Subject: A robot arm for our bench cells

Hello,

We build small assembly and test cells and sell them through dealers. Our customers want people and robot at the same bench, so we need a six-axis collaborative arm of our own, 1,500 a year.

It must carry 5 kg, taken at the tool face, and reach 886.5 mm from the shoulder's axis to the centre of the last joint. Every joint should turn at least 150° each way, at 130°/s or more in the base, shoulder and elbow and 160°/s in the wrist. It must return to a point within 0.05 mm. Fitters lift it in by hand, so 27 kg is the limit without its mounting plate.

People work within its reach, and ISO 10218-1 applies. It must stop on contact. After an emergency stop or a power cut it must hold its load, even if a processor has failed. No cables may hang outside. The arm must meet IP54.

Our cabinet gives 48 V, 200 W in normal work and 16 A for seconds, and CAN, through one cable that plugs in at the base. The tool face is ISO 9409-1-50-4-M6, with 24 V and signals on an 8-pole M8 socket at its side.

The foot must fit our present stands: four M8 threads on a 148 mm circle, and two 6 mm pins, one round and one diamond-shaped, 146.64 mm apart on a line 10 mm off centre, toward the cable. In the new cells the arm stands in a D-shaped recess in the table, 346 mm wide and 9.5 mm deep, with six M8 threads on a 140 mm circle. We need the plate for that too.

Our dealers have hand tools and a bench, but no robot workshop. They should be able to change a single joint on site.

# The design

**What each joint has to hold**

The worst case is the arm stretched level. The last two wrist offsets, 102.5 and 94 mm, stand square to each other and span 139 mm, so the payload hangs up to 408 + 376 + 139 = 923 mm from the shoulder. That makes 5 × 9.81 × 0.923 = 45 N·m. With the arm's own weight I estimate 104 N·m, to be confirmed by weighing. The first wrist joint holds 5 × 9.81 × 0.139 = 6.8 N·m of payload, and about 8.6 in all.

**Two sizes of joint**

One joint size throughout would be simplest. But the large motor and reducer weigh 1.15 kg more than the small ones. Three of them at the wrist add 28 N·m at the shoulder, and 132 is more than the 125 N·m that the large joint can hold without end. The small joint can't serve the elbow either: the payload alone asks 25 N·m there, and it is rated for 14. So base, shoulder and elbow share one module, and the three wrist joints another. Each size is needed 4,500 times a year, enough for die casting.

**Gears without backlash, wires through the middle**

One arc minute of play is 0.27 mm at 923 mm, so an ordinary planetary gear is out. I take strain wave units with a crossed roller bearing, at 121 and 101 to 1. The large one is rated 140 N·m mean and 217 peak, the small one 14 and 36. I limit the joints to peaks of 207 and 34.

At 70 % efficiency, 125 N·m takes 125 / (121 × 0.7) = 1.5 N·m of the large motor's 1.7. The wrist takes 0.2 of 0.42. At 130°/s the large motor runs at 2,622 rpm and makes 34 V, below the 48 V supply.

Since no cable may hang outside, motor, shaft and cam are hollow. A thin tube turns with the output inside the shaft and carries four wires. Rubber grommets grip them at both ends, so 175° of twist spreads over 145 mm of wire, or 111 in the wrist.

A second encoder reads the tube's tail to 19 bits, after the gear. One count is 2π × 923 / 524,288 = 0.011 mm at the tool.

**A brake that drops between teeth**

A spring pushes a 5 mm pin between three teeth of a wheel on the rotor shaft, and a solenoid pulls it out. At full speed an 80° gap passes in 5 ms. The large joint's 3 g pin, pushed by 1 N falling to 0.6 N, needs 3.6 ms for its 2 mm, without friction.

A rigid wheel would send the whole blow into the gear. It therefore slips between two linings at about 175 N·m at the joint, 22 in the wrist: above the load, below the gear's momentary limit of 395 or 70.

The brake's 12 V is made on each board by a converter that turns itself off under 40 V, whatever the processor does. The pins then drop.

**Couplings for a dealer's spanner**

Bolts from inside would mean stripping a joint to remove it. Instead, ten hexagon screws stand in each port. The next flange has keyholes; it is hung over the heads, turned 12° and tightened from the side, through a gap of 6 mm (wrist 5).

At 5.5 N·m an M5 pulls 5.5 / (0.2 × 0.005) = 5,500 N. Ten of them on a 49 mm radius, at a friction of 0.15, hold 404 N·m against 207. A split plastic ring and a rubber band close the gap.

**Links that fold past each other**

With both tubes in one plane, an elbow folded to 150° would bring their centre lines within 52 mm of each other, 100 mm from the joint. Their radii add up to 82. So the elbow joint and a cast elbow piece together set the forearm 121.5 mm aside, which leaves 39.5 mm between the tubes.

The upper arm is an 88.9 × 4.75 mm tube in 6061-T6. At its turned-down end 207 N·m gives 9 MPa, or about 30 beside the screw holes, so stiffness rules: the payload bends this tube by about 0.08 mm at the tool. Collars are bonded and screwed to it. The 75 mm forearm tube is bonded at both ends, with cross pins that carry the earth across the epoxy.

**How the pieces are made**

- Housings and caps are die-cast in A380 and powder coated. The housing has three slides and 0.5 mm of machining stock. The seats of the stator and of both bearing carriers are bored in one chucking, so that they share one axis.
- The elbow is hollow and curved, and needed once per arm: gravity die casting in A356, round a sand core.
- Carriers, covers, rings, foot and tool end are turned from 6061-T6, then drilled or milled. The output flanges and the upper arm's collars are 7075-T6, for the pressure under the coupling screws: the M5 washers press with 192 MPa on average and more at the slots' edges, and 6061 yields at 276, 7075 at about 500.
- Rotor shafts are turned from C45 and ground; wire tubes are turned from drawn stainless tube.
- Clutch plates are stamped, and brake wheels laser-cut from 450 HB wear plate.
- Seam rings are injection moulded in acetal, bands and grommets compression moulded in NBR, and cap gaskets die-cut from foam.
- The table plate is laser-cut from S235.

Motors, reducers, bearings, seals, solenoids, encoder rings and connectors are bought.

**Boards and bus**

Each joint has its own drive board under its cap. Only 48 V and CAN run from joint to joint, on AWG18 wires and a twisted AWG26 pair. The tool board makes 12 or 24 V. Contact is sensed from the motor currents, which needs no extra sensor but sees through the gear's friction.

**Building and repair**

The stator is bonded in first. Shaft, bearings and carriers follow, then reducer, brake, flange, wire tube, encoders and board. The reducer has 0.15 mm free all round: it centres on its turning cam before it is clamped. Each module is tested on the bench, then the arm is built upward from the foot. Once coupled, foot and elbow piece can't be reached from inside, so the bus has inline plugs there. For repair, the caps beside the couplings come off, the wires are unplugged, and the joint twists out. At the foot, the elbow piece and the tool end, which have no cap, the plugs are parted as the joint is drawn off.

**Against the brief**

- Payload 5 kg: estimated 104 of 125 N·m at the shoulder and 8.6 of 14 at the wrist; to be tested.
- Reach: met, 408 + 376 + 102.5 = 886.5 mm.
- Travel: each joint by itself turns 175° each way, but over a table the shoulder misses its 150°. The elbow joint, 62 mm in radius, touches down where 121.5 + 408 × cos θ = 62, at about 98° from upright. For 150° the foot would have to stand at least 408 × cos 30° + 62 − 121.5 = 294 mm above the table. The model still lacks that height, so I ask the buyer whether 98° will do there. With the wrist turned away, the elbow clears the shoulder joint at 150°: the second wrist joint's centre is then 205 mm from the shoulder's axis, and the two joints need 62 + 74 = 136. It doesn't at 175°, where 47 mm are left. There are no hard stops; the controller must keep the links off the table and each other.
- Speed: the drives are limited to the 130 and 160°/s asked; under full load, to be tested.
- Return within 0.05 mm: to be tested.
- Mass: met, 24 kg against 27, with 7.1 kg more for the plate.
- ISO 10218-1 and stopping on contact: to be tested. Before release, the risk assessment and the performance level of stop, contact sensing and soft limits must be worked out. A hand can be caught in the 39.5 mm between the folding tubes, where ISO 13854 asks 100: either the controller must limit speed and force there to what the risk assessment allows, or the forearm must stand 60.5 mm further aside.
- Holding after a stop or power cut: to be tested. The rotor can turn 120° before a pin catches, so the tool may sink about 28 mm over three joints, and further if the wheels slip. I ask the buyer whether that sink is allowed; if not, the wheel needs more teeth and a faster pin. At 150 and 180°/s the motors would make 39 V, barely under the 40 V cut-off, and a slightly stronger one could keep the pins pulled in after a power cut. So the joints are limited to the 130 and 160 that the brief asks, where the motors make at most 39 × 160 / 180 = 35 V.
- No outside cables: met.
- IP54: to be tested.
- Supply: 48 V and 4 A in normal work, 192 W; to be tested. One large joint at 207 N·m and 130°/s takes 207 × 2.27 / (0.7 × 48) = 14 A, before motor losses, of the 16 A for seconds, so the controller must limit joints that peak together.
- Tool face and socket, stand pattern: met, with four M6 on 50 mm, 8 poles, four M8 on 148 mm and pins 146.64 mm apart, 10 off centre.
- Table recess: the plate, 345 mm wide and 9.53 thick, suits its width and depth. Its length of 315.5 mm and the screw angles of 25, 90, 155, 205, 270 and 335° are assumed; the buyer must confirm them. The foot hides the table screws, so it must come off before the plate.
- Changing a joint on site: hand tools suffice by design; to be tried with a dealer.
- 1,500 a year: the processes suit it; capacity is still to be planned.

One more weak spot: the large motor socket's footprint must be checked against its maker's drawing.

design.py (build123d, millimetres) builds the pieces and their assembly, and ends with product, the parts list, where each made piece names the folder of its shop programs. Part 1 of 3:

FILE: design.py
"""Six-axis collaborative arm: 5 kg payload, 886.5 mm reach, three large and three small joint modules."""

import functools
import math
from types import SimpleNamespace as Sizes

from build123d import *


# ---------------------------------------------------------------- skeleton
SHOULDER_HEIGHT = 121.5
SHOULDER_STEP = 140.5
UPPER_ARM = 408
ELBOW_STEP = 121.5
FOREARM = 376
TOOL_REACH = 94
TRAVEL = 175  # each way from the upright pose
POSE = (129.5, 16, -106.5, 105, 98.5, -103)  # J1 to J6, from the upright pose

# ---------------------------------------------------------------- fits and standard parts
PRESS = 0.012  # on the diameter; upper limit of the ground journals, for bearings with C3 clearance
DOWEL_PRESS = 0.02
SLIP = 0.04
EASY = 0.1  # pilots that are joined by hand
BOND = 0.06
EPOXY = 0.1  # on the diameter, at least; the laps of the forearm
RETAIN = 0.02  # bearing rings set in retaining compound
PUSH = 0.01  # H7 seats of the rotor's bearings
PILOT = 0.08  # H8/f7, of the two carriers' short pilots in the motor's bore
ALIGN = 0.15  # free all round the reducer, which is centred on its cam before it is clamped
FLOAT = 0.5  # each way, for the inner ring of the wire tube's bearing
DRAW = 0.3  # under the front ring and the bearing cover, so that their screws clamp the reducer and the bearing
LEAD = 0.4  # lead-in chamfer
BREAK = 0.3  # on cut edges that a hand meets
SKIM = 0.5  # machining stock on die castings
DRAFT = 1.5
THREAD = {
    2: Sizes(pitch=0.4, clear=2.4, head=3.8, key=1.5, sink=4.5),
    2.5: Sizes(pitch=0.45, clear=2.9, head=4.5, key=2, sink=5),
    3: Sizes(pitch=0.5, clear=3.4, head=5.5, key=2.5, sink=6, flats=5.5, hex_high=2),
    4: Sizes(pitch=0.7, clear=4.5, head=7, key=3, sink=7.5, flats=7),
    5: Sizes(pitch=0.8, clear=5.5, flats=8, hex_high=3.5),
    6: Sizes(pitch=1, clear=6.6),
    8: Sizes(pitch=1.25, clear=8.5, head=13, key=6),
}
CIRCLIP = {  # DIN 471
    15: Sizes(t=1, groove=14.3, lug=3.6, back=2.2, hole=1.7, wide=3.4, gap=3.3),
    25: Sizes(t=1.2, groove=23.9, lug=4.4, back=3, hole=2, wide=4, gap=4.2),
}
SNAP_RING = {  # type SW, without lugs
    17: Sizes(t=1.2, groove=16.4, wide=1.75, gap=2),
    30: Sizes(t=1.5, groove=29.2, wide=2.3, gap=3),
}

# ---------------------------------------------------------------- joint modules
# A module's origin is where its two axes cross: the cap lies toward +z, the output toward -z, the side port toward +x.
# A socket on a board is given by its middle (x, y) and the angle that its mouth faces.
SLANT = 15  # of the rim under the cap
RIM_BEAD = Sizes(high=3, flare=2.5)  # of the wrist housings
RING_SHOWN = 4  # black ring between the spanner gap and the housing
RELIEF = 0.2  # of an output flange's middle and of the tube flange in it, so that the coupling bears round its screws alone
LIP_WALL = 2
TWIST = 12  # from the wide to the narrow end of a keyhole
COUPLING_ANGLES = [a for a in range(0, 360, 30) if a % 180]
GASKET, GASKET_SET = 3, 2  # closed-cell foam, free and squeezed
BOARD_T = 1.6
MOTOR_SLOTS, MOTOR_POLES = 18, 16
BOLT_ENGAGE = 1.5  # pitches of thread beyond a screw's tip

LARGE = Sizes(
    name="Large", barrel=59.5, neck=58, wall=4, room=54.9, blend=3, rim=49, rim_r=59.5, arch=(-60, -28),
    face=-79.5, port=61, lip=5, plate=6, gap=6, hub=9,
    coupling=Sizes(r=49, d=5, length=14, washer=(9, 1), eye=10, boss=4.2, clock=3, clock_at=3.5),
    ribs=Sizes(inner=17, middle=41, t=3, corner=1.8, last_spoke=45, floor=22, front_pins=[(45, 51, 2.9, 8)], rear_pins=[(42, 43, 4.6, 14), (45, 51.5, 3.6, 10), (35, 49, 2.9, 8.5)]),
    gear=Sizes(size=25, ratio=121, r=55, pitch=31.75, spline_r=42.5, spline=10, pilot=35, race=44, roller=5, bearing=19.5, brim=3.5, brim_r=45,
               bolt_r=51, bolts=12, d=4, length=40, out_r=38.5, out_angles=[22.5 * k + 11.25 for k in range(16)], out_length=20, cam=12),
    motor=Sizes(r=35, stack=25, turns=5, gap_r=25.5, bore=20, rim=2, at=-13),
    shaft=Sizes(end=25, journal=30, bore=17, key=(3, 10, 1.8), flat=1),
    bearing=(30, 42, 7), preload=(35, 41.6, 0.5, 2), carrier=6, cover=Sizes(r=33.5, bore=19.2, t=2.5, screw_r=29, screw=3, length=8),
    seals=Sizes(output=(85, 92, 4), motor=(30, 37, 4), nose=(25, 32, 4)),
    tube=Sizes(d=15.875, end=15, bore=12.5, flange=23, t=2.5, screw_r=19, screw=3, length=8, bearing=(15, 21, 4)),
    deck=30, rear=Sizes(r=54, t=8, flat=45, screw_r=49, screw=4, length=16, boss=(27, 3), angles=(35, 105, 165, 195, 285, 325), slot_r=31.5, slot_w=12, slot_at=180, slot_span=48),
    brake=Sizes(tip=20.5, plates=34, spring=(33, 0.46, 6), guide=(8, 8), over_guide=2.5, at=75),
    solenoid=Sizes(long=20, wide=16, high=15, coil=12.4, pin=5, stroke=2, core=10, spring=(1.7, 2.1, 6), holes=((5, 5.5), (15, -5.5))),
    dowels=Sizes(r=49, angles=(120, 255), length=30),
    posts=Sizes(r=47, angles=(45, 135, 225, 315), d=4, lower=20, upper=15, stud=6, socket=8, screw=8),
    board=54, window=20,
    sockets=Sizes(port_power=(29, -2, 0), tube_power=(-9, 32, 286), port_bus=(38, 14, 0), tube_bus=(4, 28, 90), motor=(-35, -16.5, 90), hall=(-39, 22, 180), brake=(-9, 45, 90)),
    leads=Sizes(r=30, motor_at=186, hall_at=162, pitch=2.8, motor=68, hall=66, brake=45, tube=145, tube_power=31, tube_bus=39, port_power=38, port_bus=50),
    cap=Sizes(top=84, seat=3, well=4.75),
)
SMALL = Sizes(
    name="Small", barrel=39, neck=37.5, wall=3, room=35.8, blend=3.5, rim=31, rim_r=39.5, arch=(-42, -26),
    face=-60.5, port=42, lip=4, plate=5, gap=5, hub=8.5,
    coupling=Sizes(r=31, d=3, length=10, washer=(6, 0.5), eye=7, boss=3.2, clock=2.5, clock_at=2.5),
    ribs=Sizes(inner=10.5, middle=25.5, t=2, corner=1, last_spoke=67.5, floor=14, front_pins=[(54, 30.8, 5.4, 5.5)], rear_pins=[]),
    gear=Sizes(size=14, ratio=101, r=35, pitch=17.8, spline_r=25, spline=6, pilot=19.3, race=26.8, roller=3.5, bearing=14, brim=2.5, brim_r=28,
               bolt_r=32, bolts=8, d=3, length=30, out_r=22, out_angles=[90 * k + a for k in range(4) for a in (30, 60)], out_length=16, cam=9),
    motor=Sizes(r=25, stack=14, turns=4, gap_r=17.5, bore=13, rim=1.6, at=-11),
    shaft=Sizes(end=15, journal=17, bore=10.3, key=(2, 8, 1.2), flat=0.5),
    bearing=(17, 26, 5), preload=(21.4, 25.6, 0.3, 1.4), carrier=5, cover=Sizes(r=23.5, bore=11.6, t=2, screw_r=20, screw=2, length=6),
    seals=Sizes(output=(50, 56, 3), motor=(17, 23, 3), nose=(15, 19, 3)),
    tube=Sizes(d=9.525, end=8, bore=6.2, flange=14, t=2, screw_r=11.3, screw=2, length=6, bearing=(8, 12, 3.5)),
    deck=19, rear=Sizes(r=34, t=7, flat=28, screw_r=30, screw=3, length=12, boss=(21, 0), angles=(35, 157.5, 202.5, 325), slot_r=20.2, slot_w=8, slot_at=180, slot_span=50),
    brake=Sizes(tip=13.3, plates=21, spring=(19.5, 0.22, 4.5), guide=(7, 5), over_guide=1.5, at=105),
    solenoid=Sizes(long=14, wide=12, high=12, coil=9.4, pin=5, stroke=1.6, core=7, spring=(1.7, 2.1, 4.5), holes=((3.5, 4.4), (10.5, -4.4))),
    dowels=Sizes(r=29.5, angles=(79, 252), length=24),
    posts=Sizes(r=30, angles=(60, 180, 300), d=3, lower=15, upper=12, stud=6, socket=6, screw=6),
    board=34, window=14,
    sockets=Sizes(port_power=(22, -13.5, 90), tube_power=(-18, 20.5, 311), port_bus=(23.5, 10, 0), tube_bus=(-2, 21, 90), motor=(-17, -18, 145), hall=(-23, 11, 180), brake=(-7, 25, 90)),
    leads=Sizes(r=20.5, motor_at=197, hall_at=163, pitch=1.6, motor=45, hall=47, brake=30, tube=111, tube_power=26, tube_bus=33, port_power=40, port_bus=45),
    cap=Sizes(top=61, seat=2, well=3.6),
)
BRAKE = Sizes(teeth=3, free=80, t=1.9, lining=0.8, plate=0.91, turns=5, clear=0.4, nose=0.5, floor=2, frame=1.2, collar=(3, 2))  # free: degrees through which the pin may drop between two teeth
ENCODER = Sizes(output=14.5, output_read=11.24, output_gap=1.3, motor=(15.5, 19), motor_read=17.19, motor_gap=1.5, t=1.7, hub=3.2, screw=(2, 3), angles=(135, 225))  # gaps: under the board
SEAM = Sizes(step=1, t=0.9, grip=0.3, belly=0.6, clear=0.3, split=1.2, stretch=0.4, squeeze=0.2, band=1.7, foot=1.3, lip=(1.2, 1), tip=0.4)  # the ring and the band's lips
STATOR_PIN = Sizes(d=2, length=6, proud=0.8, at=-4)
BOARD_DOWEL, POCKET_CORNER, SOLENOID_WELL = 3, 3.5, 7  # in the rear carrier
DOWEL_HOLE, DOWEL_SLOT = 3.1, (3.8, 3.2)  # in the drive board
MOTOR_PEGS = Sizes(d=1.7, ahead=2.6, apart=5)  # of the wrist's Nano-Fit motor socket
CARRIER_PILOT, CARRIER_CLEAR, COVER_ANGLES = 3, 0.4, range(45, 360, 90)  # the front carrier: length of its pilot, room round its rim, and the bearing cover's screws

for m in (LARGE, SMALL):  # the stack along a module's axis, from the output face to the cap
    m.spigot = m.neck - LIP_WALL
    m.grip = m.plate + m.coupling.washer[1]
    m.ring = m.face + m.plate + m.gap
    m.end = m.ring + RING_SHOWN
    m.seam = m.plate + m.gap + SEAM.step - m.lip  # width of the groove between a port's lip and the shoulder opposite
    m.tube_face = m.face + RELIEF
    m.tube_seat = m.tube_face + m.tube.t
    m.spline = m.face + m.hub
    m.inner = m.spline + m.gear.spline
    m.outer = m.inner + 1
    m.brim = m.outer + m.gear.bearing
    m.front = m.brim + m.gear.brim
    m.seat = m.front + m.carrier
    m.sunk = m.gear.d + 0.2
    m.gear.angles = [(k + 0.5) * 360 / m.gear.bolts for k in range(m.gear.bolts)]
    m.cam = m.spline + 1.5
    m.key_at = m.cam + m.gear.cam / 2
    m.nose_seal = m.spline - 1.5 - m.seals.nose[2]
    m.nose = m.nose_seal - 0.3
    m.front_bearing = m.seat - 2.5 - m.bearing[2]
    m.snap_ring = m.front_bearing - SNAP_RING[m.shaft.journal].t
    m.motor_seal = m.snap_ring - 1 - m.seals.motor[2]
    m.pilot = m.seat + CARRIER_PILOT
    m.cover_top = m.pilot + DRAW + m.cover.t
    m.stator_top = m.motor.at + m.motor.stack
    m.top = m.deck + m.rear.t
    m.pin = m.deck + BRAKE.floor + m.solenoid.high / 2
    m.wheel = m.pin - BRAKE.t / 2
    m.linings = (m.wheel - BRAKE.lining, m.wheel + BRAKE.t)
    m.plates = (m.linings[0] - BRAKE.plate, m.linings[1] + BRAKE.lining)
    m.wheel_clip = m.plates[1] + BRAKE.plate
    m.spring = m.plates[0] - m.brake.spring[2]
    m.rear_bearing = m.spring - m.bearing[2]
    m.brake.root = m.brake.tip - m.solenoid.stroke
    m.chamber = m.brake.tip + BRAKE.clear + BRAKE.nose  # radius of the wall round the brake wheel
    m.wall_top = m.pin + m.brake.guide[0] / 2 + m.brake.over_guide
    m.board_at = m.top + m.posts.lower
    m.track = m.board_at - ENCODER.output_gap
    m.output_hub = m.track - ENCODER.t - ENCODER.hub
    m.tail = m.output_hub - FLOAT
    m.motor_hub = m.tail - ENCODER.hub
    m.flat_from = m.plates[0] - 1.5
    m.tube_shoulder = m.tail - m.tube.bearing[2] - FLOAT
    m.post_top = m.board_at + BOARD_T + m.posts.upper

GROMMET = Sizes(hole=3.2, neck=5.6, cone=2, high=5, brim=1.5, stretch=0.03, barb=0.25, plug=2.4, slit=0.6)
CABLE_TIE = Sizes(wide=2.5, t=0.8, head=(3, 4))
CAP = Sizes(wall=2.5, bead=2, skirt=2, bead_high=4, groove=2.6, groove_deep=1.5, groove_pitch=6.2, grooves=17, panel=(20, 70), edge=6, bevel_from=20, bevel=15)

# ---------------------------------------------------------------- base, links and tool end
PLATE = Sizes(t=9.53, wide=345, front=98, centre=45, edge=0.5, hole=9, sink=18.5, hole_r=70, hole_angles=(25, 90, 155, 205, 270, 335))  # let into the table top
FOOT_WASHER = (8.4, 16, 1.6)
FOOT_PIN = Sizes(d=6, length=20, shank=9, head=5.99, land=1, waist=4.8, tip=1)  # a round dowel, and a diamond pin with a g6 head
FOOT = Sizes(r=86, flange=20, high=42, neck=60, bolt_r=74, dowels=146.64, dowel_off=10, dowel_hole=6.02, room=42, floor=10, boss=34, blend=10, boss_high=39, boss_face=84, socket_at=21, socket_thread=14)
EARTH = Sizes(at=(24, 6), d=4, length=6, lug=0.8)  # the earth lead's screw in the foot's floor
COLLAR = Sizes(barrel=18, blend=8, slope=38, end=37, end_r=47.5, floor=15, bore=36, screw_at=26, seat=47.8, well=6.8, angles=[90 * k + a for k in range(4) for a in (-15, 15)])
UPPER_TUBE = Sizes(d=88.9, wall=4.75, end=88)
FORE_TUBE = Sizes(d=75, bore=66.7, socket=68, lap=28, cord=2, trim=1.7, pin=4, pin_long=8)
ELBOW = Sizes(end=72, wall=5, mouth=42, flange=12.5, bore=28.5)
ELBOW_DROP = ELBOW_STEP + LARGE.face  # from the port face to the forearm's centre line
ELBOW_ROWS = [  # oval sections: an inner point and an outer point (x, z), and the half width
    ((58, LARGE.lip), (-58, LARGE.lip), 58), ((58, 2.6), (-57.8, -6), 58), ((58.3, 0.7), (-54.5, -22), 55), ((59, -1.2), (-47, -39), 50.5), ((60.2, -2.6), (-34, -55), 46),
    ((61.8, -3.6), (-17, -68), 42), ((63.6, -4.2), (3, -75.7), 39.3), ((66, -4.5), (26, -79.1), 37.8), ((69, -4.5), (49, -79.5), 37.5), ((72, -4.5), (72, -79.5), 37.5),
]
TIE_MOUNT = Sizes(long=19, wide=9.5, high=4.2, upper=56, elbow_end=40, wrist_end=62)
TOOL = Sizes(ring=5.5, ring_bore=24, room=27, floor=-23, screw_r=31.5, socket_at=-13, cap_end=49, board=25.5, spacer=4, board_r=21, board_angles=(0, 110, 250),
             ring_thread=5.5, board_thread=6.2, board_hole=2.7, power=(8.5, 11.5, 180), bus=(18, -7.5, 180), signals=(-6, -12, 270))
ISO9409 = Sizes(pilot=63, pilot_long=6, recess=31.5, circle=50, thread=6, dowel=6, deep=6)  # tool face to ISO 9409-1-50-4-M6
TOOL_FACE = -TOOL_REACH - SMALL.face
FITTING = SMALL.plate + SMALL.gap + RING_SHOWN  # from the wrist's port face to the forearm tube
FORE_LENGTH = FOREARM - SMALL.port - FITTING - ELBOW.end - FORE_TUBE.trim
UPPER_START = LARGE.port + COLLAR.floor + 0.5
UPPER_BORE = UPPER_TUBE.d - 2 * UPPER_TUBE.wall
UPPER_LENGTH = UPPER_ARM - 2 * UPPER_START

UP = (Align.CENTER, Align.CENTER, Align.MIN)
DOWN = (Align.CENTER, Align.CENTER, Align.MAX)
CUT = Mode.SUBTRACT
FLIP = Rot(180, 0, 0)


# ================================================================ sketch and hole helpers
def tan(degrees):
    return math.tan(math.radians(degrees))


def polar(r, degrees):
    return r * math.cos(math.radians(degrees)), r * math.sin(math.radians(degrees))


def circle_of(r, angles, z=0):
    return [Pos(*polar(r, a), z) * Rot(0, 0, a) for a in angles]


def radial(r, angle, z):
    """On a cylinder, with z pointing outward."""
    return Rot(0, 0, angle) * Pos(r, 0, z) * Rot(0, 90, 0)


def chamfered(points):
    """A closed outline of (r, z) corners; a third number chamfers its corner."""
    out = []
    for k, (r, z, *size) in enumerate(points):
        for other in (points[k - 1], points[(k + 1) % len(points)]) if size else ():
            share = size[0] / math.hypot(other[0] - r, other[1] - z)
            out.append((r + (other[0] - r) * share, z + (other[1] - z) * share))
        if not size:
            out.append((r, z))
    return out


def half_section(points):
    return Face(Wire.make_polygon([(r, 0, z) for r, z in chamfered(points)]))


def tap_drill(d):
    return round((d - THREAD[d].pitch) * 20) / 20 if d < 4 else round(d - THREAD[d].pitch + 0.01, 1)


@functools.cache
def tapped(d, depth):
    """A blind thread that runs down from z = 0, with the tap drill's run-out and point."""
    core, end = tap_drill(d) / 2, depth + 1.6 * THREAD[d].pitch
    return Solid.revolve(half_section([(0, 0), (d / 2, 0), (d / 2, -depth), (core, -depth), (core, -end), (0, -end - 0.6 * core)]), 360, Axis.Z)


def thread_depth(d, engaged):
    return round(engaged + BOLT_ENGAGE * THREAD[d].pitch + 0.05, 1)


def rim_plane(m, above=0):
    return Plane((0, 0, m.rim + above), x_dir=(1, 0, tan(SLANT)), z_dir=(-tan(SLANT), 0, 1))


def port_plane(m):
    """The side port's face; its x points to the cap."""
    return Plane((m.port, 0, 0), x_dir=(0, 0, 1), z_dir=(1, 0, 0))


# ================================================================ housing
@functools.cache
def housing_skin(size):
    """The outside of the casting: barrel, blended side port, arched step and slanted rim."""
    m = MODULES[size]
    with BuildPart() as blended:
        with Locations(Rot(0, 0, 180)):
            Cylinder(m.barrel, 4 * m.barrel)
        with Locations(port_plane(m).offset(m.lip + SKIM)):
            Cylinder(m.neck, m.port + m.lip + SKIM, align=DOWN)
        fillet([e for e in blended.edges() if e.geom_type not in (GeomType.LINE, GeomType.CIRCLE)], m.blend)
    low, high = m.arch

    def arch(r, drop):
        turns = [k * 10 for k in range(36)]
        rise = [high - drop + (low - high) * math.cos(math.radians(a)) ** 2 - 1.5 * math.cos(math.radians(a)) for a in turns]
        return Wire(Edge.make_spline([(*polar(r, a), z) for a, z in zip(turns, rise)], periodic=True, parameters=list(range(37))))

    def foot(r):
        return Wire(Edge.make_spline([(*polar(r, k * 10), m.end - 20) for k in range(36)], periodic=True, parameters=list(range(37))))

    near, far = m.neck - 1, m.barrel + 1
    rails = [arch(near, 1.5 * (m.barrel - near)), arch(far, -1.5), foot(far), foot(near)]
    with BuildPart() as step:
        add(Solid(Shell([Face.make_surface_from_curves(a.edge(), b.edge()) for a, b in zip(rails, rails[1:] + rails[:1])])))
        with Locations(Rot(0, 0, 180)):
            Cylinder(m.neck, 6 * m.barrel, mode=CUT)
    with BuildPart() as skin:
        add(blended.part)
        if m.rim_r > m.barrel:
            for r, above in ((m.barrel - 0.2, -RIM_BEAD.high - RIM_BEAD.flare), (m.rim_r, -RIM_BEAD.high), (m.rim_r, 1)):
                with BuildSketch(rim_plane(m, above)):
                    Ellipse(r / math.cos(math.radians(SLANT)), r, rotation=180)
            loft(ruled=True)
        split(bisect_by=rim_plane(m), keep=Keep.BOTTOM)
        split(bisect_by=Plane.XY.offset(m.end - SKIM), keep=Keep.TOP)
        add(step.part, mode=CUT)
    return skin.part


def spoke_pockets(m, depth):
    """Drafted pockets between the motor sleeve and the barrel, on the side away from the port."""
    step = 360 // m.gear.bolts
    with BuildSketch() as plan:
        Circle(m.gear.r - 1.5)
        Circle(m.motor.r + m.wall - 0.5, mode=CUT)
        Polygon((0, 0), polar(2 * m.barrel, 180 - step / 2), polar(2 * m.barrel, 180 + step / 2), align=None, mode=Mode.INTERSECT)
        with Locations(*circle_of(m.gear.bolt_r, (180 - step / 2, 180 + step / 2))):
            Rectangle(m.barrel, m.gear.d + 2.6, mode=CUT)
        fillet(plan.vertices(), 1.5)
    with BuildPart() as pockets:
        with BuildSketch():
            with Locations(*[Rot(0, 0, a) for a in range(-180, 180, step) if abs(a) < 180 - m.ribs.last_spoke]):
                add(plan.sketch)
        extrude(amount=depth, taper=1)
    return pockets.part


def port_pockets(m):
    """The pockets between the rings and ribs of the side port, from its face at z = 0 inward."""
    with BuildPart() as pockets:
        with BuildSketch() as plan:
            Circle(m.spigot - 1.5)
            Circle(m.ribs.middle + m.ribs.t, mode=CUT)
            with Locations(*circle_of(m.coupling.r, range(0, 360, 30))):
                Rectangle(4 * m.coupling.boss, 2 * m.coupling.boss, mode=CUT)
            with Locations(Rot(0, 0, 180)):
                Circle(m.ribs.middle)
            Circle(m.ribs.inner + m.ribs.t, mode=CUT)
            Polygon((0, 0), polar(m.ribs.inner + 10, -30), polar(m.ribs.inner + 10, 30), align=None)  # the wire channel
            with Locations(*circle_of(m.ribs.middle / 2, range(30, 360, 30))):
                Rectangle(m.ribs.middle + 1, m.ribs.t, mode=CUT)
            Circle(m.ribs.inner)
            fillet(plan.vertices(), m.ribs.corner)
        extrude(amount=m.port - m.ribs.floor, taper=1)
    return pockets.part


def drafted_block(long, wide, corner, high, draft=DRAFT):
    """A rounded block on z = 0 that narrows to the given sizes at its top."""
    grow = high * tan(draft)
    with BuildPart() as block:
        with BuildSketch():
            RectangleRounded(long + 2 * grow, wide + 2 * grow, corner + grow)
        extrude(amount=high, taper=draft)
    return block.part


@functools.cache
def housing_cores(size):
    """What the three slides leave free: from the output end, from the cap end and from the side port."""
    m = MODULES[size]
    spokes = spoke_pockets(m, (m.deck - m.seat) / 2 + SKIM)
    front_pins, rear_pins = (  # they lighten the knots of port and barrel
        [place * Cone(d / 2, d / 2 - deep * tan(2), deep, align=UP) for angle, r, d, deep in pins for place in circle_of(r, (angle, -angle))] for pins in (m.ribs.front_pins, m.ribs.rear_pins))
    with BuildPart() as front:
        revolve(half_section([(0, m.end - SKIM), (m.gear.r + ALIGN - 0.3, m.end - SKIM), (m.gear.r + ALIGN - 1.1, m.seat - SKIM), (m.motor.r - 0.3, m.seat - SKIM),
                              (m.motor.r - 1.2, m.stator_top - SKIM), (m.motor.r - 1.4, m.stator_top), (m.motor.r - 1.9, m.deck + SKIM), (0, m.deck + SKIM)]), Axis.Z)
        with Locations((0, 0, m.seat - SKIM)):
            add([spokes, *front_pins])
    with BuildPart() as rear:
        revolve(half_section([(0, m.deck + SKIM), (m.room, m.deck + SKIM, 0.4), (m.room + 60 * tan(DRAFT), m.deck + 60), (0, m.deck + 60)]), Axis.Z)
        with Locations(Pos(0, 0, m.deck + SKIM) * FLIP):
            add([spokes, *rear_pins])
    with BuildPart() as sleeve:  # the metal that the port's pockets stop on: barrel, spokes, shelves and motor sleeve
        with BuildSketch(Plane.YZ):
            Circle(m.neck)
            Circle(m.ribs.middle + m.ribs.t / 2, mode=CUT)
            Rectangle(3 * m.neck, m.coupling.r, mode=CUT)
        extrude(amount=m.port)
        with BuildSketch():
            with Locations(((m.gear.d + 2.6) / 2 / math.sin(math.radians(m.ribs.last_spoke)), 0)):
                Polygon((0, 0), polar(2 * m.barrel, m.ribs.last_spoke), (-4 * m.barrel, 0), polar(2 * m.barrel, -m.ribs.last_spoke), align=None)
        extrude(amount=m.barrel, both=True)
        Cylinder(m.gear.r + 2, 3 * m.barrel, rotation=(0, 0, 180), mode=Mode.INTERSECT)
        revolve(half_section([(0, m.end), (m.barrel - 0.8, m.end), (m.barrel - 0.8, m.seat + m.wall), (m.motor.r + m.wall - 0.5, m.seat + m.wall + 1),
                              (m.motor.r + m.wall - 0.5, m.deck - m.wall - 1), (m.barrel - 0.8, m.deck - m.wall), (m.barrel - 0.8, m.barrel), (0, m.barrel)]).rotate(Axis.Z, 180), Axis.Z)
        for r, angles, d, z, long, tie in ((m.gear.bolt_r, m.gear.angles, m.gear.d, m.seat, 6 * m.gear.d + 3, 0), (m.rear.screw_r, m.rear.angles, m.rear.screw, m.deck, *m.rear.boss)):
            for x, y in (polar(r, a) for a in angles if abs(180 - a) > 180 - m.ribs.last_spoke):  # bosses round the barrel's threads
                with Locations(Pos(0, y + math.copysign(tie / 2, y), z) * Rot(0, 90, 0)):
                    add(drafted_block(long, 2 * d + 1 + tie, 2, x + d))
    with BuildPart() as port:
        mouth = port_plane(m).offset(SKIM).location * FLIP
        with Locations(mouth):
            add(port_pockets(m))
        add(sleeve.part, mode=CUT)
        long, deep = m.ribs.middle - m.deck + m.wall + 1, m.port + SKIM - m.rear.flat
        with Locations(mouth * Pos(m.ribs.middle - 2 - long / 2, 0, 0)):  # the wire opening, into the room under the cap
            add(drafted_block(long, m.window, 2, deep))
        with Locations(mouth * FLIP):
            Cone(m.spigot - 0.7, m.spigot - 0.3, m.lip, align=UP)
    return front.part, rear.part, port.part


@functools.cache
def port_cuts(size, bored=True):
    """What is machined in every side port, from its face at z = 0: centring bore, ten threads and the clocking notch."""
    m = MODULES[size]
    with BuildPart() as cuts:
        if bored:
            revolve(half_section([(0, 0), (m.spigot, 0), (m.spigot, m.lip, LEAD), (m.neck + 2, m.lip), (m.neck + 2, m.lip + 3), (0, m.lip + 3)]), Axis.Z)
        with Locations(*circle_of(m.coupling.r, COUPLING_ANGLES)):
            add(tapped(m.coupling.d, thread_depth(m.coupling.d, m.coupling.length - m.grip)))
        with Locations((m.neck, 0, 0.5)):
            Box(8, m.coupling.clock + 0.3, m.lip, align=UP)
    return cuts.part


def housing_bores(m):
    """The room for the reducer, and the seats of the stator and of both carriers' pilots, which are bored in one holding."""
    room, stator, pilot = m.gear.r + ALIGN, m.motor.r + BOND / 2, m.motor.r - 1
    return [(room, m.end, LEAD), (room, m.seat), (stator, m.seat, 2 * LEAD), (stator, m.stator_top), (pilot, m.stator_top), (pilot, m.deck)]


def stator_pin_place(m):
    return radial(m.motor.r - STATOR_PIN.proud, 0, STATOR_PIN.at)


def make_housing(m):
    with BuildPart() as housing:
        add(housing_skin(m.name))
        for core in housing_cores(m.name):
            add(core, mode=CUT)
        room = m.room - SKIM
        revolve(half_section([(0, m.end - 1), (m.barrel + 1, m.end - 1), (m.barrel + 1, m.end), *housing_bores(m), (room, m.deck), (room, m.deck + 1), (0, m.deck + 1)]), Axis.Z, mode=CUT)
        with Locations(stator_pin_place(m)):
            Cylinder((STATOR_PIN.d - DOWEL_PRESS) / 2, STATOR_PIN.length, align=UP, mode=CUT)
        with Locations(*[p * FLIP for p in circle_of(m.gear.bolt_r, m.gear.angles, m.seat)]):
            add(tapped(m.gear.d, thread_depth(m.gear.d, m.ring + m.sunk + m.gear.length - m.seat)), mode=CUT)
        with Locations(*circle_of(m.rear.screw_r, m.rear.angles, m.deck)):
            add(tapped(m.rear.screw, thread_depth(m.rear.screw, m.rear.length - m.rear.t)), mode=CUT)
        with Locations(port_plane(m)):
            add(port_cuts(m.name), mode=CUT)
    return housing.part


# ================================================================ cap
@functools.cache
def cap_bodies(size):
    """The cap's outside, and the room that its core leaves."""
    m = MODULES[size]
    low, top = m.rim - m.barrel * tan(SLANT) - 6, m.cap.top
    wide = m.barrel + 0.4
    narrow = wide - (top - low) * tan(DRAFT)
    with BuildPart() as bead:
        with Locations((0, 0, low)):
            Cone(m.rim_r + CAP.bead + 0.2, m.rim_r + CAP.bead + 0.2 - 60 * tan(0.6), 60, align=UP)
        split(bisect_by=rim_plane(m, CAP.bead_high), keep=Keep.BOTTOM)
        fillet(bead.faces().sort_by(Axis.Z)[-1].edges(), 1.5)
        split(bisect_by=Plane((-m.rim_r - CAP.bead - 0.04, 0, low), z_dir=(1, 0, -tan(0.6))))  # land for the gate
    bevels = [Plane((0, side * CAP.bevel_from, top), z_dir=(0, side * tan(CAP.bevel), 1)) for side in (1, -1)]
    with BuildPart() as outside:
        if m is LARGE:
            with BuildSketch(Plane.XZ) as outline:
                Polygon((0, low), (wide, low), (narrow, top - CAP.edge), (narrow - CAP.edge + 1, top), (0, top), align=None)
                fillet([v for v in outline.vertices() if v.X > 1 and v.Y > low], 3)
            revolve(axis=Axis.Z)
            with BuildSketch(Plane.XY.offset(top)):  # cooling ribs, all round a plain panel
                with GridLocations(CAP.groove_pitch, 1, CAP.grooves, 1):
                    Rectangle(CAP.groove, 2 * wide)
                Rectangle(*CAP.panel, mode=CUT)
            extrude(amount=-CAP.groove_deep, taper=10, mode=CUT)
        else:
            with BuildSketch(Plane.XZ) as outline:
                Polygon((0, low), (wide, low), (narrow, top - 2), (narrow - 3, top - 2), (narrow - 3.5, top), (0, top), align=None)
                fillet([v for v in outline.vertices() if v.Y > low and v.X > narrow - 1], 2)
                fillet([v for v in outline.vertices() if v.Y > top - 1 and v.X > 1], 1)
            revolve(axis=Axis.Z)
            for bevel in bevels:
                split(bisect_by=bevel, keep=Keep.BOTTOM)
        add(bead.part)
        split(bisect_by=rim_plane(m, -CAP.skirt), keep=Keep.TOP)
        with Locations(*circle_of(m.posts.r, m.posts.angles, m.post_top + m.cap.seat)):
            Cone(m.cap.well - 0.3, m.cap.well + 0.2, 10, align=UP, mode=CUT)
    with BuildPart() as rebate:
        mouth = m.rim_r + 0.95
        Cone(mouth, mouth - 80 * tan(0.6), 80, align=UP)
        split(bisect_by=rim_plane(m).offset(GASKET_SET), keep=Keep.BOTTOM)
    with BuildPart() as room:
        ceiling = top - CAP.wall - (1 if m is LARGE else 0)
        revolve(half_section([(0, low), (wide - CAP.wall, low), (narrow - CAP.wall, ceiling, 3.5), (0, ceiling)]), Axis.Z)
        for bevel in bevels if m is SMALL else ():
            split(bisect_by=bevel.offset(-CAP.wall), keep=Keep.BOTTOM)
        boss = m.cap.well + 1.7
        with Locations(*[p * FLIP for p in circle_of(m.posts.r + 10, m.posts.angles, top)]):  # bosses that stand on the posts, tied to the wall
            add(drafted_block(20 + 2 * boss, 2 * boss, boss - 0.5, top - m.post_top, 3), mode=CUT)
        add(rebate.part)
        with Locations(*circle_of(m.posts.r, m.posts.angles, m.post_top)):
            Cone(THREAD[m.posts.d].clear / 2 + 0.2, THREAD[m.posts.d].clear / 2, m.cap.seat, align=UP)
    return outside.part, room.part


def make_cap(m):
    outside, room = cap_bodies(m.name)
    with BuildPart() as cap:
        add(outside)
        add(room, mode=CUT)
    return cap.part


def gasket_radii(m):
    return m.barrel, m.barrel - 3.1


def make_gasket(m):
    with BuildPart() as gasket:
        with BuildSketch():
            for r, mode in zip(gasket_radii(m), (Mode.ADD, CUT)):
                Ellipse(r / math.cos(math.radians(SLANT)), r, mode=mode)
        extrude(amount=GASKET)
    return gasket.part


# ================================================================ output end of a module
@functools.cache
def keyholes(size):
    """Ten keyhole slots and the clocking thread of a flange whose face lies on z = 0."""
    m = MODULES[size]
    with BuildPart() as cuts:
        with BuildSketch():
            for a in COUPLING_ANGLES:
                SlotArc(Edge.make_circle(m.coupling.r, start_angle=a, end_angle=a + TWIST), THREAD[m.coupling.d].clear)
            with Locations(*circle_of(m.coupling.r, [a + TWIST for a in COUPLING_ANGLES])):
                Circle(m.coupling.eye / 2)
        extrude(amount=m.plate)
        with Locations(radial(m.spigot, 0, m.coupling.clock_at)):
            add(tapped(m.coupling.clock, 7))
    return cuts.part


def keyhole_rim(m, z=0):
    """The outline that all keyhole flanges share: centring rim, and the neck behind it."""
    return [(m.spigot - EASY / 2, z, LEAD), (m.spigot - EASY / 2, z + m.plate), (m.gear.spline_r - 0.2, z + m.plate)]


def output_flange_profile(m):
    seal, clear, relief = m.seals.nose[1] / 2, m.shaft.end / 2 + 0.5, m.gear.pilot - 3
    return [(m.tube.flange, m.face + RELIEF, 0.3), (m.ribs.middle - RELIEF, m.face + RELIEF), (m.ribs.middle, m.face), *keyhole_rim(m, m.face),
            (m.gear.spline_r - 0.2, m.spline), (m.gear.pilot - SLIP / 2, m.spline), (m.gear.pilot - SLIP / 2, m.spline + 0.9, 0.3),
            (relief, m.spline + 0.9), (relief, m.spline - 1), (seal, m.spline - 1, LEAD), (seal, m.nose_seal), (clear, m.nose_seal), (clear, m.tube_seat), (m.tube.flange, m.tube_seat)]


def make_output_flange(m):
    with BuildPart() as flange:
        revolve(half_section(output_flange_profile(m)), Axis.Z)
        with Locations((0, 0, m.face)):
            add(keyholes(m.name), mode=CUT)
        with Locations(*[p * FLIP for p in circle_of(m.gear.out_r, m.gear.out_angles, m.face)]):
            CounterBoreHole(THREAD[m.gear.d].clear / 2, THREAD[m.gear.d].sink / 2, m.sunk)
        with PolarLocations(m.tube.screw_r, 4):
            Cylinder(m.tube.screw / 2, -m.face, align=DOWN, mode=CUT)
    return flange.part


def front_ring_profile(m):
    seal, clear, step, pilot = m.seals.output[1] / 2, m.gear.spline_r + 0.5, m.spigot - 0.2, m.gear.r + ALIGN - EASY / 2
    return [(clear, m.ring), (step, m.ring), (step, m.ring + SEAM.step), (m.neck, m.ring + SEAM.step, 0.3), (m.neck, m.end - DRAW, BREAK), (pilot, m.end - DRAW),
            (pilot, m.outer, LEAD), (seal, m.outer, LEAD), (seal, m.ring + 1.2), (clear, m.ring + 1.2)]


def make_front_ring(m):
    with BuildPart() as ring:
        revolve(half_section(front_ring_profile(m)), Axis.Z)
        with Locations(*[p * FLIP for p in circle_of(m.gear.bolt_r, m.gear.angles, m.ring)]):
            CounterBoreHole(THREAD[m.gear.d].clear / 2, THREAD[m.gear.d].sink / 2, m.sunk)
    return ring.part


def seam_ring_profile(m):
    """As moulded, from the end of the port's lip: its seat springs onto the rim of its own flange, and the rest runs clear of the front ring."""
    seat, rim, step, end = m.spigot - SEAM.grip, m.plate - m.lip + 0.2, m.seam - SEAM.step - SEAM.clear, m.seam - 2 * SEAM.clear
    outer, belly = m.spigot + SEAM.t, m.spigot - SEAM.belly
    return [(seat, 0), (outer + 0.05, 0), (outer - 0.05, end), (m.spigot + 0.15, end), (m.spigot + 0.1, step), (belly + 0.1, step), (belly, rim), (seat, rim)]


def make_seam_ring(m):
    with BuildPart() as ring:
        revolve(half_section(seam_ring_profile(m)), Axis.Z)
        with BuildSketch():  # split, so that it springs over the flange
            with Locations((-m.spigot, 0)):
                Rectangle(8, SEAM.split)
        extrude(amount=m.seam, taper=-1, mode=CUT)
    return ring.part


def seam_band_bore(m):
    return m.spigot + SEAM.t - SEAM.stretch


def seam_band_profile(m):
    """As moulded: smaller than its ring, and wider than its groove. Its foot seals on the port's lip, and its thin lip runs on the shoulder opposite."""
    bore, start, end, (root, long) = seam_band_bore(m), -SEAM.squeeze, m.seam + SEAM.squeeze, SEAM.lip
    return [(bore, start), (bore + root - 0.2, start), (bore + root, SEAM.foot), (bore + SEAM.band, SEAM.foot), (bore + SEAM.band, end - long),
            (bore + root, end - long), (bore + SEAM.tip, end), (bore, end)]


def make_seam_band(m):
    with BuildPart() as band:
        revolve(half_section(seam_band_profile(m)), Axis.Z)
    return band.part


# ================================================================ inside a module
def front_carrier_profile(m):
    """Only its short pilot in the motor's bore centres it."""
    seat, seal, clear = (m.bearing[1] + PUSH) / 2, m.seals.motor[1] / 2, m.shaft.journal / 2 + 0.5
    nose, tip, rim, pilot = m.bearing[1] / 2 + 2.5, m.motor_seal - 1.2, m.gear.r + ALIGN - CARRIER_CLEAR, m.motor.r + (BOND - PILOT) / 2
    return [(clear, tip), (nose, tip, 1), (nose, m.front), (rim, m.front, 0.3), (rim, m.seat, LEAD), (pilot, m.seat), (pilot, m.pilot, LEAD), (seat, m.pilot, LEAD),
            (seat, m.front_bearing), (seal, m.front_bearing, 0.3), (seal, m.motor_seal), (clear, m.motor_seal)]


def cover_thread(m):
    return thread_depth(m.cover.screw, m.cover.length - m.cover.t - DRAW)


def make_front_carrier(m):
    with BuildPart() as carrier:
        revolve(half_section(front_carrier_profile(m)), Axis.Z)
        with Locations(*circle_of(m.gear.bolt_r, m.gear.angles, m.seat)):
            Hole(THREAD[m.gear.d].clear / 2)
        with Locations(*circle_of(m.cover.screw_r, COVER_ANGLES, m.pilot)):
            add(tapped(m.cover.screw, cover_thread(m)), mode=CUT)
    return carrier.part


def bearing_cover_profile(m):
    """Its spigot clamps the front bearing's outer ring, and takes the cam's thrust toward the cap."""
    spigot, ring, under = (m.bearing[1] - EASY) / 2, m.front_bearing + m.bearing[2], m.pilot + DRAW
    return [(m.cover.bore, ring), (spigot, ring, 0.2), (spigot, under), (m.cover.r, under, 0.3), (m.cover.r, m.cover_top), (m.cover.bore, m.cover_top)]


def make_bearing_cover(m):
    with BuildPart() as cover:
        revolve(half_section(bearing_cover_profile(m)), Axis.Z)
        with Locations(*circle_of(m.cover.screw_r, COVER_ANGLES, m.cover_top)):
            CounterSinkHole(THREAD[m.cover.screw].clear / 2, 1.12 * m.cover.screw, counter_sink_angle=90)
    return cover.part


def rear_carrier_profile(m):
    """A plate with the rear bearing's seat below, and above it the wall that guides the brake pin."""
    seat, pilot, low = (m.bearing[1] + PUSH) / 2, m.motor.r - 1 - PILOT / 2, m.rear_bearing - 0.5
    roof, clear, floor, wall = m.spring + m.preload[3], m.brake.plates / 2 + 0.6, m.pin - m.brake.guide[0] / 2 - 0.5, m.chamber + m.brake.guide[1] + 0.5
    return [(seat, low, LEAD), (pilot, low, LEAD), (pilot, m.deck), (m.rear.r, m.deck, LEAD), (m.rear.r, m.top, LEAD), (wall, m.top), (wall, m.wall_top, LEAD),
            (m.chamber, m.wall_top, LEAD), (m.chamber, floor), (clear, floor), (clear, roof), (seat, roof)]


def solenoid_place(m):
    """Under the front of the solenoid's frame, with x pointing outward."""
    return Rot(0, 0, m.brake.at) * Pos(m.chamber + m.brake.guide[1], 0, m.deck + BRAKE.floor)


def pin_place(m):
    """Where the brake pin leaves its solenoid and enters its guide, with z pointing outward."""
    return radial(m.chamber + m.brake.guide[1], m.brake.at, m.pin)


def make_rear_carrier(m):
    with BuildPart() as carrier:
        revolve(half_section(rear_carrier_profile(m)), Axis.Z)
        split(bisect_by=Plane.YZ.offset(m.rear.flat), keep=Keep.BOTTOM)  # the bus wires pass here
        with BuildSketch(Plane.XY.offset(m.wall_top)):  # the motor's leads pass here
            SlotArc(Edge.make_circle(m.rear.slot_r, start_angle=m.rear.slot_at - m.rear.slot_span / 2, end_angle=m.rear.slot_at + m.rear.slot_span / 2), m.rear.slot_w)
        extrude(amount=m.stator_top - m.wall_top, mode=CUT)
        with BuildSketch(Plane(solenoid_place(m))):  # the solenoid's pocket
            RectangleRounded(m.rear.r, m.solenoid.wide + 2 * POCKET_CORNER, POCKET_CORNER, align=(Align.MIN, Align.CENTER))
        extrude(amount=m.wall_top - m.deck, mode=CUT)
        with Locations(pin_place(m)):
            Cylinder((m.brake.guide[0] - DOWEL_PRESS) / 2, m.brake.guide[1] + 1, align=DOWN, mode=CUT)
        for r, angles, d in ((m.rear.screw_r, m.rear.angles, THREAD[m.rear.screw].clear), (m.posts.r, m.posts.angles, m.posts.d), (m.dowels.r, m.dowels.angles, BOARD_DOWEL - DOWEL_PRESS)):
            with Locations(*circle_of(r, angles, m.top)):
                Hole(d / 2)
        with Locations(*solenoid_screw_places(m)):
            CounterSinkHole(THREAD[2].clear / 2, THREAD[2].sink / 2, counter_sink_angle=90)
            Cylinder(SOLENOID_WELL / 2, m.rear.t, align=UP, mode=CUT)
    return carrier.part


def solenoid_screw_places(m):
    return [solenoid_place(m) * Pos(x, y, -BRAKE.floor) * FLIP for x, y in m.solenoid.holes]


def rotor_shaft_profile(m):
    """The brake's circlip bears on the outer flank of its groove, where the clutch spring pushes it."""
    end, journal, hub, clip = m.shaft.end / 2 - 0.01, m.shaft.journal / 2 + PRESS / 2, m.motor.bore - 0.015, CIRCLIP[m.shaft.end]
    shoulder, groove, wide, flank = m.shaft.journal / 2 + 1.3, clip.groove / 2, clip.t + 0.1, m.wheel_clip + clip.t
    front, rear, seat, snap = m.front_bearing + m.bearing[2], m.rear_bearing, m.tube.bearing[1] / 2 + RETAIN / 2, SNAP_RING[m.shaft.journal].groove / 2
    return [(m.shaft.bore / 2, m.nose), (end, m.nose, LEAD), (end, m.cam - wide), (groove, m.cam - wide), (groove, m.cam), (end, m.cam), (end, m.cam + m.gear.cam),
            (journal, m.cam + m.gear.cam, 0.3), (journal, m.snap_ring), (snap, m.snap_ring), (snap, m.front_bearing + 0.1), (journal, m.front_bearing + 0.1),
            (journal, front), (shoulder, front), (shoulder, m.motor.at - 4), (hub + 1, m.motor.at - 4), (hub + 1, m.motor.at - 2), (hub, m.motor.at - 2),
            (hub, m.stator_top + 2, LEAD), (shoulder, m.stator_top + 2), (shoulder, rear), (journal, rear), (journal, m.spring, 0.3), (end, m.spring), (end, flank - wide),
            (groove, flank - wide), (groove, flank), (end, flank), (end, m.tail, 0.3), (seat, m.tail, 0.3), (seat, m.tail - m.tube.bearing[2]),
            (m.shaft.bore / 2, m.tail - m.tube.bearing[2], LEAD)]


def key_place(m):
    return radial(m.shaft.end / 2 - m.shaft.key[2], 0, m.key_at)


def make_rotor_shaft(m):
    with BuildPart() as shaft:
        revolve(half_section(rotor_shaft_profile(m)), Axis.Z)
        with BuildSketch(key_place(m)):
            SlotOverall(m.shaft.key[1], m.shaft.key[0])
        extrude(amount=m.shaft.key[0], mode=CUT)
        with Locations((m.shaft.end / 2 - m.shaft.flat, 0, m.flat_from)):  # the flat that drives the clutch plates
            Box(m.shaft.flat, m.shaft.end, m.tail - m.flat_from, align=(Align.MIN, Align.CENTER, Align.MIN), mode=CUT)
    return shaft.part


def wire_tube_profile(m):
    end, bore, r = m.tube.end / 2 - 0.01, m.tube.bore / 2, m.tube.d / 2
    return [(bore, m.face), (end, m.face, 0.3), (end, m.tube_seat), (r, m.tube_seat), (r, m.tube_shoulder, 0.2), (end, m.tube_shoulder), (end, m.track, 0.3), (bore, m.track)]


def make_wire_tube(m):
    with BuildPart() as tube:
        revolve(half_section(wire_tube_profile(m)), Axis.Z)
    return tube.part


def tube_flange_profile(m):
    bore, rim = m.tube.end / 2 + 0.02, m.tube.flange - SLIP / 2
    return [(bore, m.tube_face), (rim, m.tube_face), (rim, m.tube_seat, 0.3), (bore, m.tube_seat, 0.2)]


def make_tube_flange(m):
    with BuildPart() as flange:
        revolve(half_section(tube_flange_profile(m)), Axis.Z)
        with Locations(*[p * FLIP for p in circle_of(m.tube.screw_r, range(0, 360, 90), m.tube_face)]):
            CounterSinkHole(THREAD[m.tube.screw].clear / 2, 1.12 * m.tube.screw, counter_sink_angle=90)
    return flange.part


def make_wire_grommet(m):
    """Slit, so that it goes round the wires once they are threaded; its plug, below z = 0, sits in the wire tube's mouth or snaps into the drive board."""
    g = GROMMET
    hole, plug = g.hole / 2, m.tube.bore / 2 * (1 + g.stretch)
    with BuildPart() as grommet:
        revolve(half_section([(hole, -g.plug, 0.4), (plug - g.barb, -g.plug), (plug + g.barb, -BOARD_T - 0.2), (plug, -BOARD_T), (plug, 0), (plug + g.brim, 0), (plug + g.brim, 0.6),
                              (g.neck / 2, g.cone), (g.neck / 2, g.high), (hole, g.high)]), Axis.Z)
        Box(m.tube.bore, g.slit, 2 * g.high, align=(Align.MAX, Align.CENTER, Align.CENTER), mode=CUT)
    return grommet.part


def grommet_places(m):
    """One grips the wires at the output and one at the board, so that they twist only along the tube between."""
    return [place for output, housing in zip(m.outputs, m.housings) for place in (output * Pos(0, 0, m.face) * FLIP, housing * Pos(0, 0, m.board_at + BOARD_T))]


def make_brake_wheel(m):
    with BuildSketch() as gap:  # its flanks lie along the pin that meets them, and can't cam it out
        Polygon((0, 0), polar(2 * m.brake.tip, -BRAKE.free / 2), polar(2 * m.brake.tip, BRAKE.free / 2), align=None)
        with Locations(*circle_of(m.brake.tip, (-BRAKE.free / 2, BRAKE.free / 2))):
            Rectangle(m.brake.tip, m.solenoid.pin)
    with BuildPart() as wheel:
        with BuildSketch() as plan:
            Circle(m.brake.tip)
            with PolarLocations(0, BRAKE.teeth):
                add(gap.sketch, mode=CUT)
            Circle(m.brake.root)
            fillet([v for v in plan.vertices() if abs(v.Y) > 0.01], 0.25)
            Circle(m.shaft.end / 2 + 0.1, mode=CUT)
        extrude(amount=BRAKE.t)
    return wheel.part


def clutch_plate_hole(m):
    """Its radius, and the distance of its flat."""
    return (m.shaft.end + EASY) / 2, (m.shaft.end + EASY) / 2 - m.shaft.flat


def make_clutch_plate(m):
    r, flat = clutch_plate_hole(m)
    with BuildPart() as plate:
        Cylinder(m.brake.plates / 2, BRAKE.plate, align=UP)
        with BuildSketch():
            Circle(r)
            split(bisect_by=Plane.YZ.offset(flat), keep=Keep.BOTTOM)
        extrude(amount=BRAKE.plate, mode=CUT)
    return plate.part


def board_holes(m):
    """Place and diameter: for the grommet and for the posts."""
    return [((0, 0), m.tube.bore), *[(polar(m.posts.r, a), m.posts.d + 0.3) for a in m.posts.angles]]


def board_dowels(m):
    """The two dowels centre the encoder chips on their rings: the places of a drilled hole and of a slot, and the angle at which the slot points to the hole."""
    return *(polar(m.dowels.r, a) for a in m.dowels.angles), sum(m.dowels.angles) / 2 - 90


def make_drive_board(m):
    hole, slot, toward = board_dowels(m)
    with BuildPart() as board:
        with BuildSketch():
            Circle(m.board)
            split(bisect_by=Plane.YZ.offset(m.rear.flat), keep=Keep.BOTTOM)  # the bus wires come up here
            for place, d in [*board_holes(m), (hole, DOWEL_HOLE)]:
                with Locations(place):
                    Circle(d / 2, mode=CUT)
            with Locations(slot):
                SlotOverall(*DOWEL_SLOT, rotation=toward, mode=CUT)
            if m is SMALL:
                x, y, facing = m.sockets.motor
                with Locations(Pos(x, y) * Rot(0, 0, facing) * Pos(MOTOR_PEGS.ahead, 0)):
                    with GridLocations(1, MOTOR_PEGS.apart, 1, 2):
                        Circle(MOTOR_PEGS.d / 2, mode=CUT)
        extrude(amount=BOARD_T)
    return board.part


# ================================================================ base
FOOT_BOLTS = [polar(FOOT.bolt_r, a) for a in range(45, 360, 90)]
FOOT_DOWELS = [(side * FOOT.dowels / 2, FOOT.dowel_off) for side in (1, -1)]


def plate_outline():
    with BuildSketch() as plan:
        with BuildLine():
            half = PLATE.wide / 2
            Polyline((-half, PLATE.centre), (-half, -PLATE.front), (half, -PLATE.front), (half, PLATE.centre))
            CenterArc((0, PLATE.centre), half, 0, 180)
        make_face()
        fillet(plan.vertices().group_by(Axis.Y)[0], 3)
    return plan.sketch


def make_adapter_plate():
    with BuildPart() as plate:
        extrude(plate_outline(), amount=PLATE.t)
        chamfer(plate.edges().filter_by(Plane.XY), PLATE.edge)
        for places, d in ((FOOT_BOLTS, 8), (FOOT_DOWELS, FOOT_PIN.d - DOWEL_PRESS)):
            with Locations(*places):
                Hole(d / 2)
        with Locations(*circle_of(PLATE.hole_r, PLATE.hole_angles, PLATE.t)):  # for the table's M8 screws, ISO 10642
            CounterSinkHole(PLATE.hole / 2, PLATE.sink / 2, counter_sink_angle=90)
    return plate.part


def foot_profile(shoulder, *edge):
    top = FOOT.high + LARGE.lip
    return [(0, 0), (FOOT.r, 0, 0.5), (FOOT.r, shoulder, *edge), (FOOT.neck, shoulder), (FOOT.neck, FOOT.high, 1), (LARGE.neck, FOOT.high), (LARGE.neck, top, 0.3), (LARGE.spigot, top, LEAD), (LARGE.spigot, FOOT.high),
            (FOOT.room, FOOT.high, 0.5), (FOOT.room, FOOT.floor), (0, FOOT.floor)]


BASE_SOCKET = radial(FOOT.boss_face, 90, FOOT.socket_at)


def foot_neck(grow=0):
    """The neck and the connector's boss, seen from above."""
    with BuildSketch() as neck:
        Circle(FOOT.neck + grow)
        Rectangle(FOOT.boss, FOOT.r + 4, align=(Align.CENTER, Align.MIN))
        fillet([v for v in neck.vertices() if 1 < v.Y < FOOT.neck], FOOT.blend)
    return neck.sketch

def make_foot():
    with BuildPart() as boss:
        with BuildSketch(Plane.XY.offset(FOOT.flange - 1)):
            add(foot_neck(-0.02))
            Circle(FOOT.room + 5, mode=CUT)
        extrude(amount=FOOT.boss_high - FOOT.flange + 1)
        split(bisect_by=Plane(BASE_SOCKET), keep=Keep.BOTTOM)
        chamfer(boss.faces().sort_by(Axis.Z)[-1].outer_wire().edges(), BREAK)
    with BuildPart() as foot:
        revolve(half_section(foot_profile(FOOT.flange, BREAK)), Axis.Z)
        split(bisect_by=Plane(BASE_SOCKET), keep=Keep.BOTTOM)
        add(boss.part)
        with Locations(BASE_SOCKET):
            Cylinder(10, FOOT.socket_thread, align=DOWN, mode=CUT)  # M20 x 1.5
            Cylinder(9.25, FOOT.boss_face - 30, align=DOWN, mode=CUT)
        with Locations(Pos(0, 0, FOOT.high) * Rot(0, 0, 90)):
            add(port_cuts("Large", bored=False), mode=CUT)
        for places, d in ((FOOT_BOLTS, THREAD[8].clear), (FOOT_DOWELS, FOOT.dowel_hole)):
            with Locations(*[(*spot, FOOT.flange) for spot in places]):
                CounterSinkHole(d / 2, d / 2 + BREAK, counter_sink_angle=90)
        with Locations((*EARTH.at, FOOT.floor)):
            add(tapped(EARTH.d, thread_depth(EARTH.d, EARTH.length - EARTH.lug)), mode=CUT)
    return foot.part


# ================================================================ upper arm and forearm
def seam_shoulder(m):
    """Beyond the spanner gap of a tube's end fitting: the step under the seam ring, and the shoulder for the band's lip."""
    z = m.plate + m.gap
    return [(m.gear.spline_r - 0.2, z), (m.spigot - EASY / 2, z), (m.spigot - EASY / 2, z + SEAM.step), (m.neck, z + SEAM.step, 0.3)]


COLLAR_KNEE = COLLAR.barrel + COLLAR.blend * tan(COLLAR.slope / 2)  # where barrel and cone would meet without their blend


def collar_profile(knee=((LARGE.neck, COLLAR_KNEE),)):
    socket, cone = UPPER_TUBE.end / 2, COLLAR_KNEE + (LARGE.neck - COLLAR.end_r) / tan(COLLAR.slope)
    return [(COLLAR.bore, 0, 1), *keyhole_rim(LARGE), *seam_shoulder(LARGE), *knee, (COLLAR.end_r, cone),
            (COLLAR.end_r, COLLAR.end, 1), (socket, COLLAR.end, 0.3), (socket, COLLAR.floor), (COLLAR.bore, COLLAR.floor, 1)]


def make_collar():
    with BuildPart() as collar:
        revolve(half_section(collar_profile()), Axis.Z)
        fillet(collar.edges().filter_by(GeomType.CIRCLE).filter_by_position(Axis.Z, COLLAR.barrel, COLLAR.screw_at), COLLAR.blend)
        add(keyholes("Large"), mode=CUT)
        with Locations(*[radial(COLLAR.seat, a, COLLAR.screw_at) for a in COLLAR.angles]):
            Cylinder(COLLAR.well / 2, 15, align=UP, mode=CUT)
            CounterSinkHole(THREAD[3].clear / 2, COLLAR.well / 2, 5, counter_sink_angle=90)  # the cones clock the collar on its tube
    return collar.part


def upper_tube_profile():
    r, end, bore, lap = UPPER_TUBE.d / 2, UPPER_TUBE.end / 2 - BOND / 2, UPPER_BORE / 2, LARGE.port + COLLAR.end - UPPER_START
    return [(bore, 0), (end, 0, 0.5), (end, lap), (r, lap), (r, UPPER_LENGTH - lap), (end, UPPER_LENGTH - lap), (end, UPPER_LENGTH, 0.5), (bore, UPPER_LENGTH)]


UPPER_SCREWS = [LARGE.port + COLLAR.screw_at - UPPER_START, UPPER_ARM - LARGE.port - COLLAR.screw_at - UPPER_START]


def make_upper_tube():
    with BuildPart() as tube:
        revolve(half_section(upper_tube_profile()), Axis.Z)
        with Locations(*[radial(UPPER_TUBE.end / 2, a, z) for a in COLLAR.angles for z in UPPER_SCREWS]):
            Cylinder(1.5, 12, mode=CUT)
    return tube.part


def elbow_body(wall=0):
    """The bend from the large port to the forearm; with a wall, the room inside it."""
    rings = []
    for (x0, z0), (x1, z1), half in ELBOW_ROWS:
        plane = Plane(((x0 + x1) / 2, 0, (z0 + z1) / 2), x_dir=(x0 - x1, 0, z0 - z1), z_dir=(z0 - z1, 0, x1 - x0))
        a, b = math.hypot(x0 - x1, z0 - z1) / 2 - wall, half - wall
        frame = [plane.from_local_coords(p) for p in ((a, 0), (a, b), (0, b), (-a, b), (-a, 0), (-a, -b), (0, -b), (a, -b), (a, 0))]
        rings.append(Wire([Edge.make_bezier(*frame[k:k + 3], weights=[1, math.sqrt(0.5), 1]) for k in range(0, 8, 2)]))
    return Solid.make_loft(rings)


ELBOW_OUTLET = Pos(ELBOW.end, 0, -ELBOW_DROP) * Rot(0, 90, 0)
PIN_ANGLES = (-40, 40)  # cross pins of the bonded laps: tight in tube and spigot, so that they carry the earth across the epoxy; their ends painted over
PIN_HOLE = FORE_TUBE.pin - DOWEL_PRESS


def elbow_room():
    with BuildPart() as room:
        add(elbow_body(ELBOW.wall))
        split(bisect_by=Plane.XY.offset(-ELBOW.flange), keep=Keep.BOTTOM)
        split(bisect_by=Plane.YZ.offset(ELBOW.end - ELBOW.wall - 1), keep=Keep.BOTTOM)
        with Locations((0, 0, -ELBOW.flange - 4)):
            Cylinder(ELBOW.mouth, 60, align=UP)
        with Locations(ELBOW_OUTLET * Pos(0, 0, -12)):
            Cylinder(ELBOW.bore, 80, align=UP)
    return room.part


def make_elbow():
    with BuildPart() as spigot:
        r, end = FORE_TUBE.socket / 2 - EPOXY / 2, FORE_TUBE.trim + FORE_TUBE.lap
        revolve(half_section([(0, 0), (FORE_TUBE.d / 2 - FORE_TUBE.cord, 0), (FORE_TUBE.d / 2 - FORE_TUBE.cord, FORE_TUBE.trim), (r, FORE_TUBE.trim), (r, end, LEAD), (0, end)]), Axis.Z)
    with BuildPart() as elbow:
        add(elbow_body())
        with Locations(ELBOW_OUTLET):
            add(spigot.part)
        add(elbow_room(), mode=CUT)
        add(port_cuts("Large"), mode=CUT)
        with Locations(*[ELBOW_OUTLET * radial(r, a, FORE_TUBE.trim + FORE_TUBE.lap / 2) for a in PIN_ANGLES]):
            Cylinder(PIN_HOLE / 2, 14, mode=CUT)
    return elbow.part


def forearm_tube_profile():
    r, socket, bore, lap = FORE_TUBE.d / 2, FORE_TUBE.socket / 2, FORE_TUBE.bore / 2, FORE_TUBE.lap + 1
    return [(socket, 0, LEAD), (r, 0, 0.3), (r, FORE_LENGTH, 0.3), (socket, FORE_LENGTH, LEAD), (socket, FORE_LENGTH - lap), (bore, FORE_LENGTH - lap), (bore, lap), (socket, lap)]


FORE_PINS = [FORE_TUBE.lap / 2, FORE_LENGTH - FORE_TUBE.lap / 2]


def make_forearm_tube():
    with BuildPart() as tube:
        revolve(half_section(forearm_tube_profile()), Axis.Z)
        with Locations(*[radial(FORE_TUBE.d / 2, a, z) for a in PIN_ANGLES for z in FORE_PINS]):
            Cylinder(PIN_HOLE / 2, 12, mode=CUT)
    return tube.part


def forearm_fitting_profile():
    r, end = FORE_TUBE.socket / 2 - EPOXY / 2, FITTING + FORE_TUBE.lap
    return [(21, 0, 1), *keyhole_rim(SMALL), *seam_shoulder(SMALL), (SMALL.neck, FITTING), (r, FITTING), (r, end, LEAD), (29, end, 0.5), (29, FITTING + 1), (21, FITTING + 1, 1)]


def make_forearm_fitting():
    with BuildPart() as fitting:
        revolve(half_section(forearm_fitting_profile()), Axis.Z)
        add(keyholes("Small"), mode=CUT)
        with Locations(*[radial(FORE_TUBE.socket / 2, a, FITTING + FORE_TUBE.lap / 2) for a in PIN_ANGLES]):
            Cylinder(PIN_HOLE / 2, 14, mode=CUT)
    return fitting.part


# ================================================================ tool end
TOOL_SCREW_ANGLES = range(15, 360, 30)
TOOL_THREADS = [place * FLIP for place in circle_of(ISO9409.circle / 2, range(45, 360, 90), TOOL_FACE)]
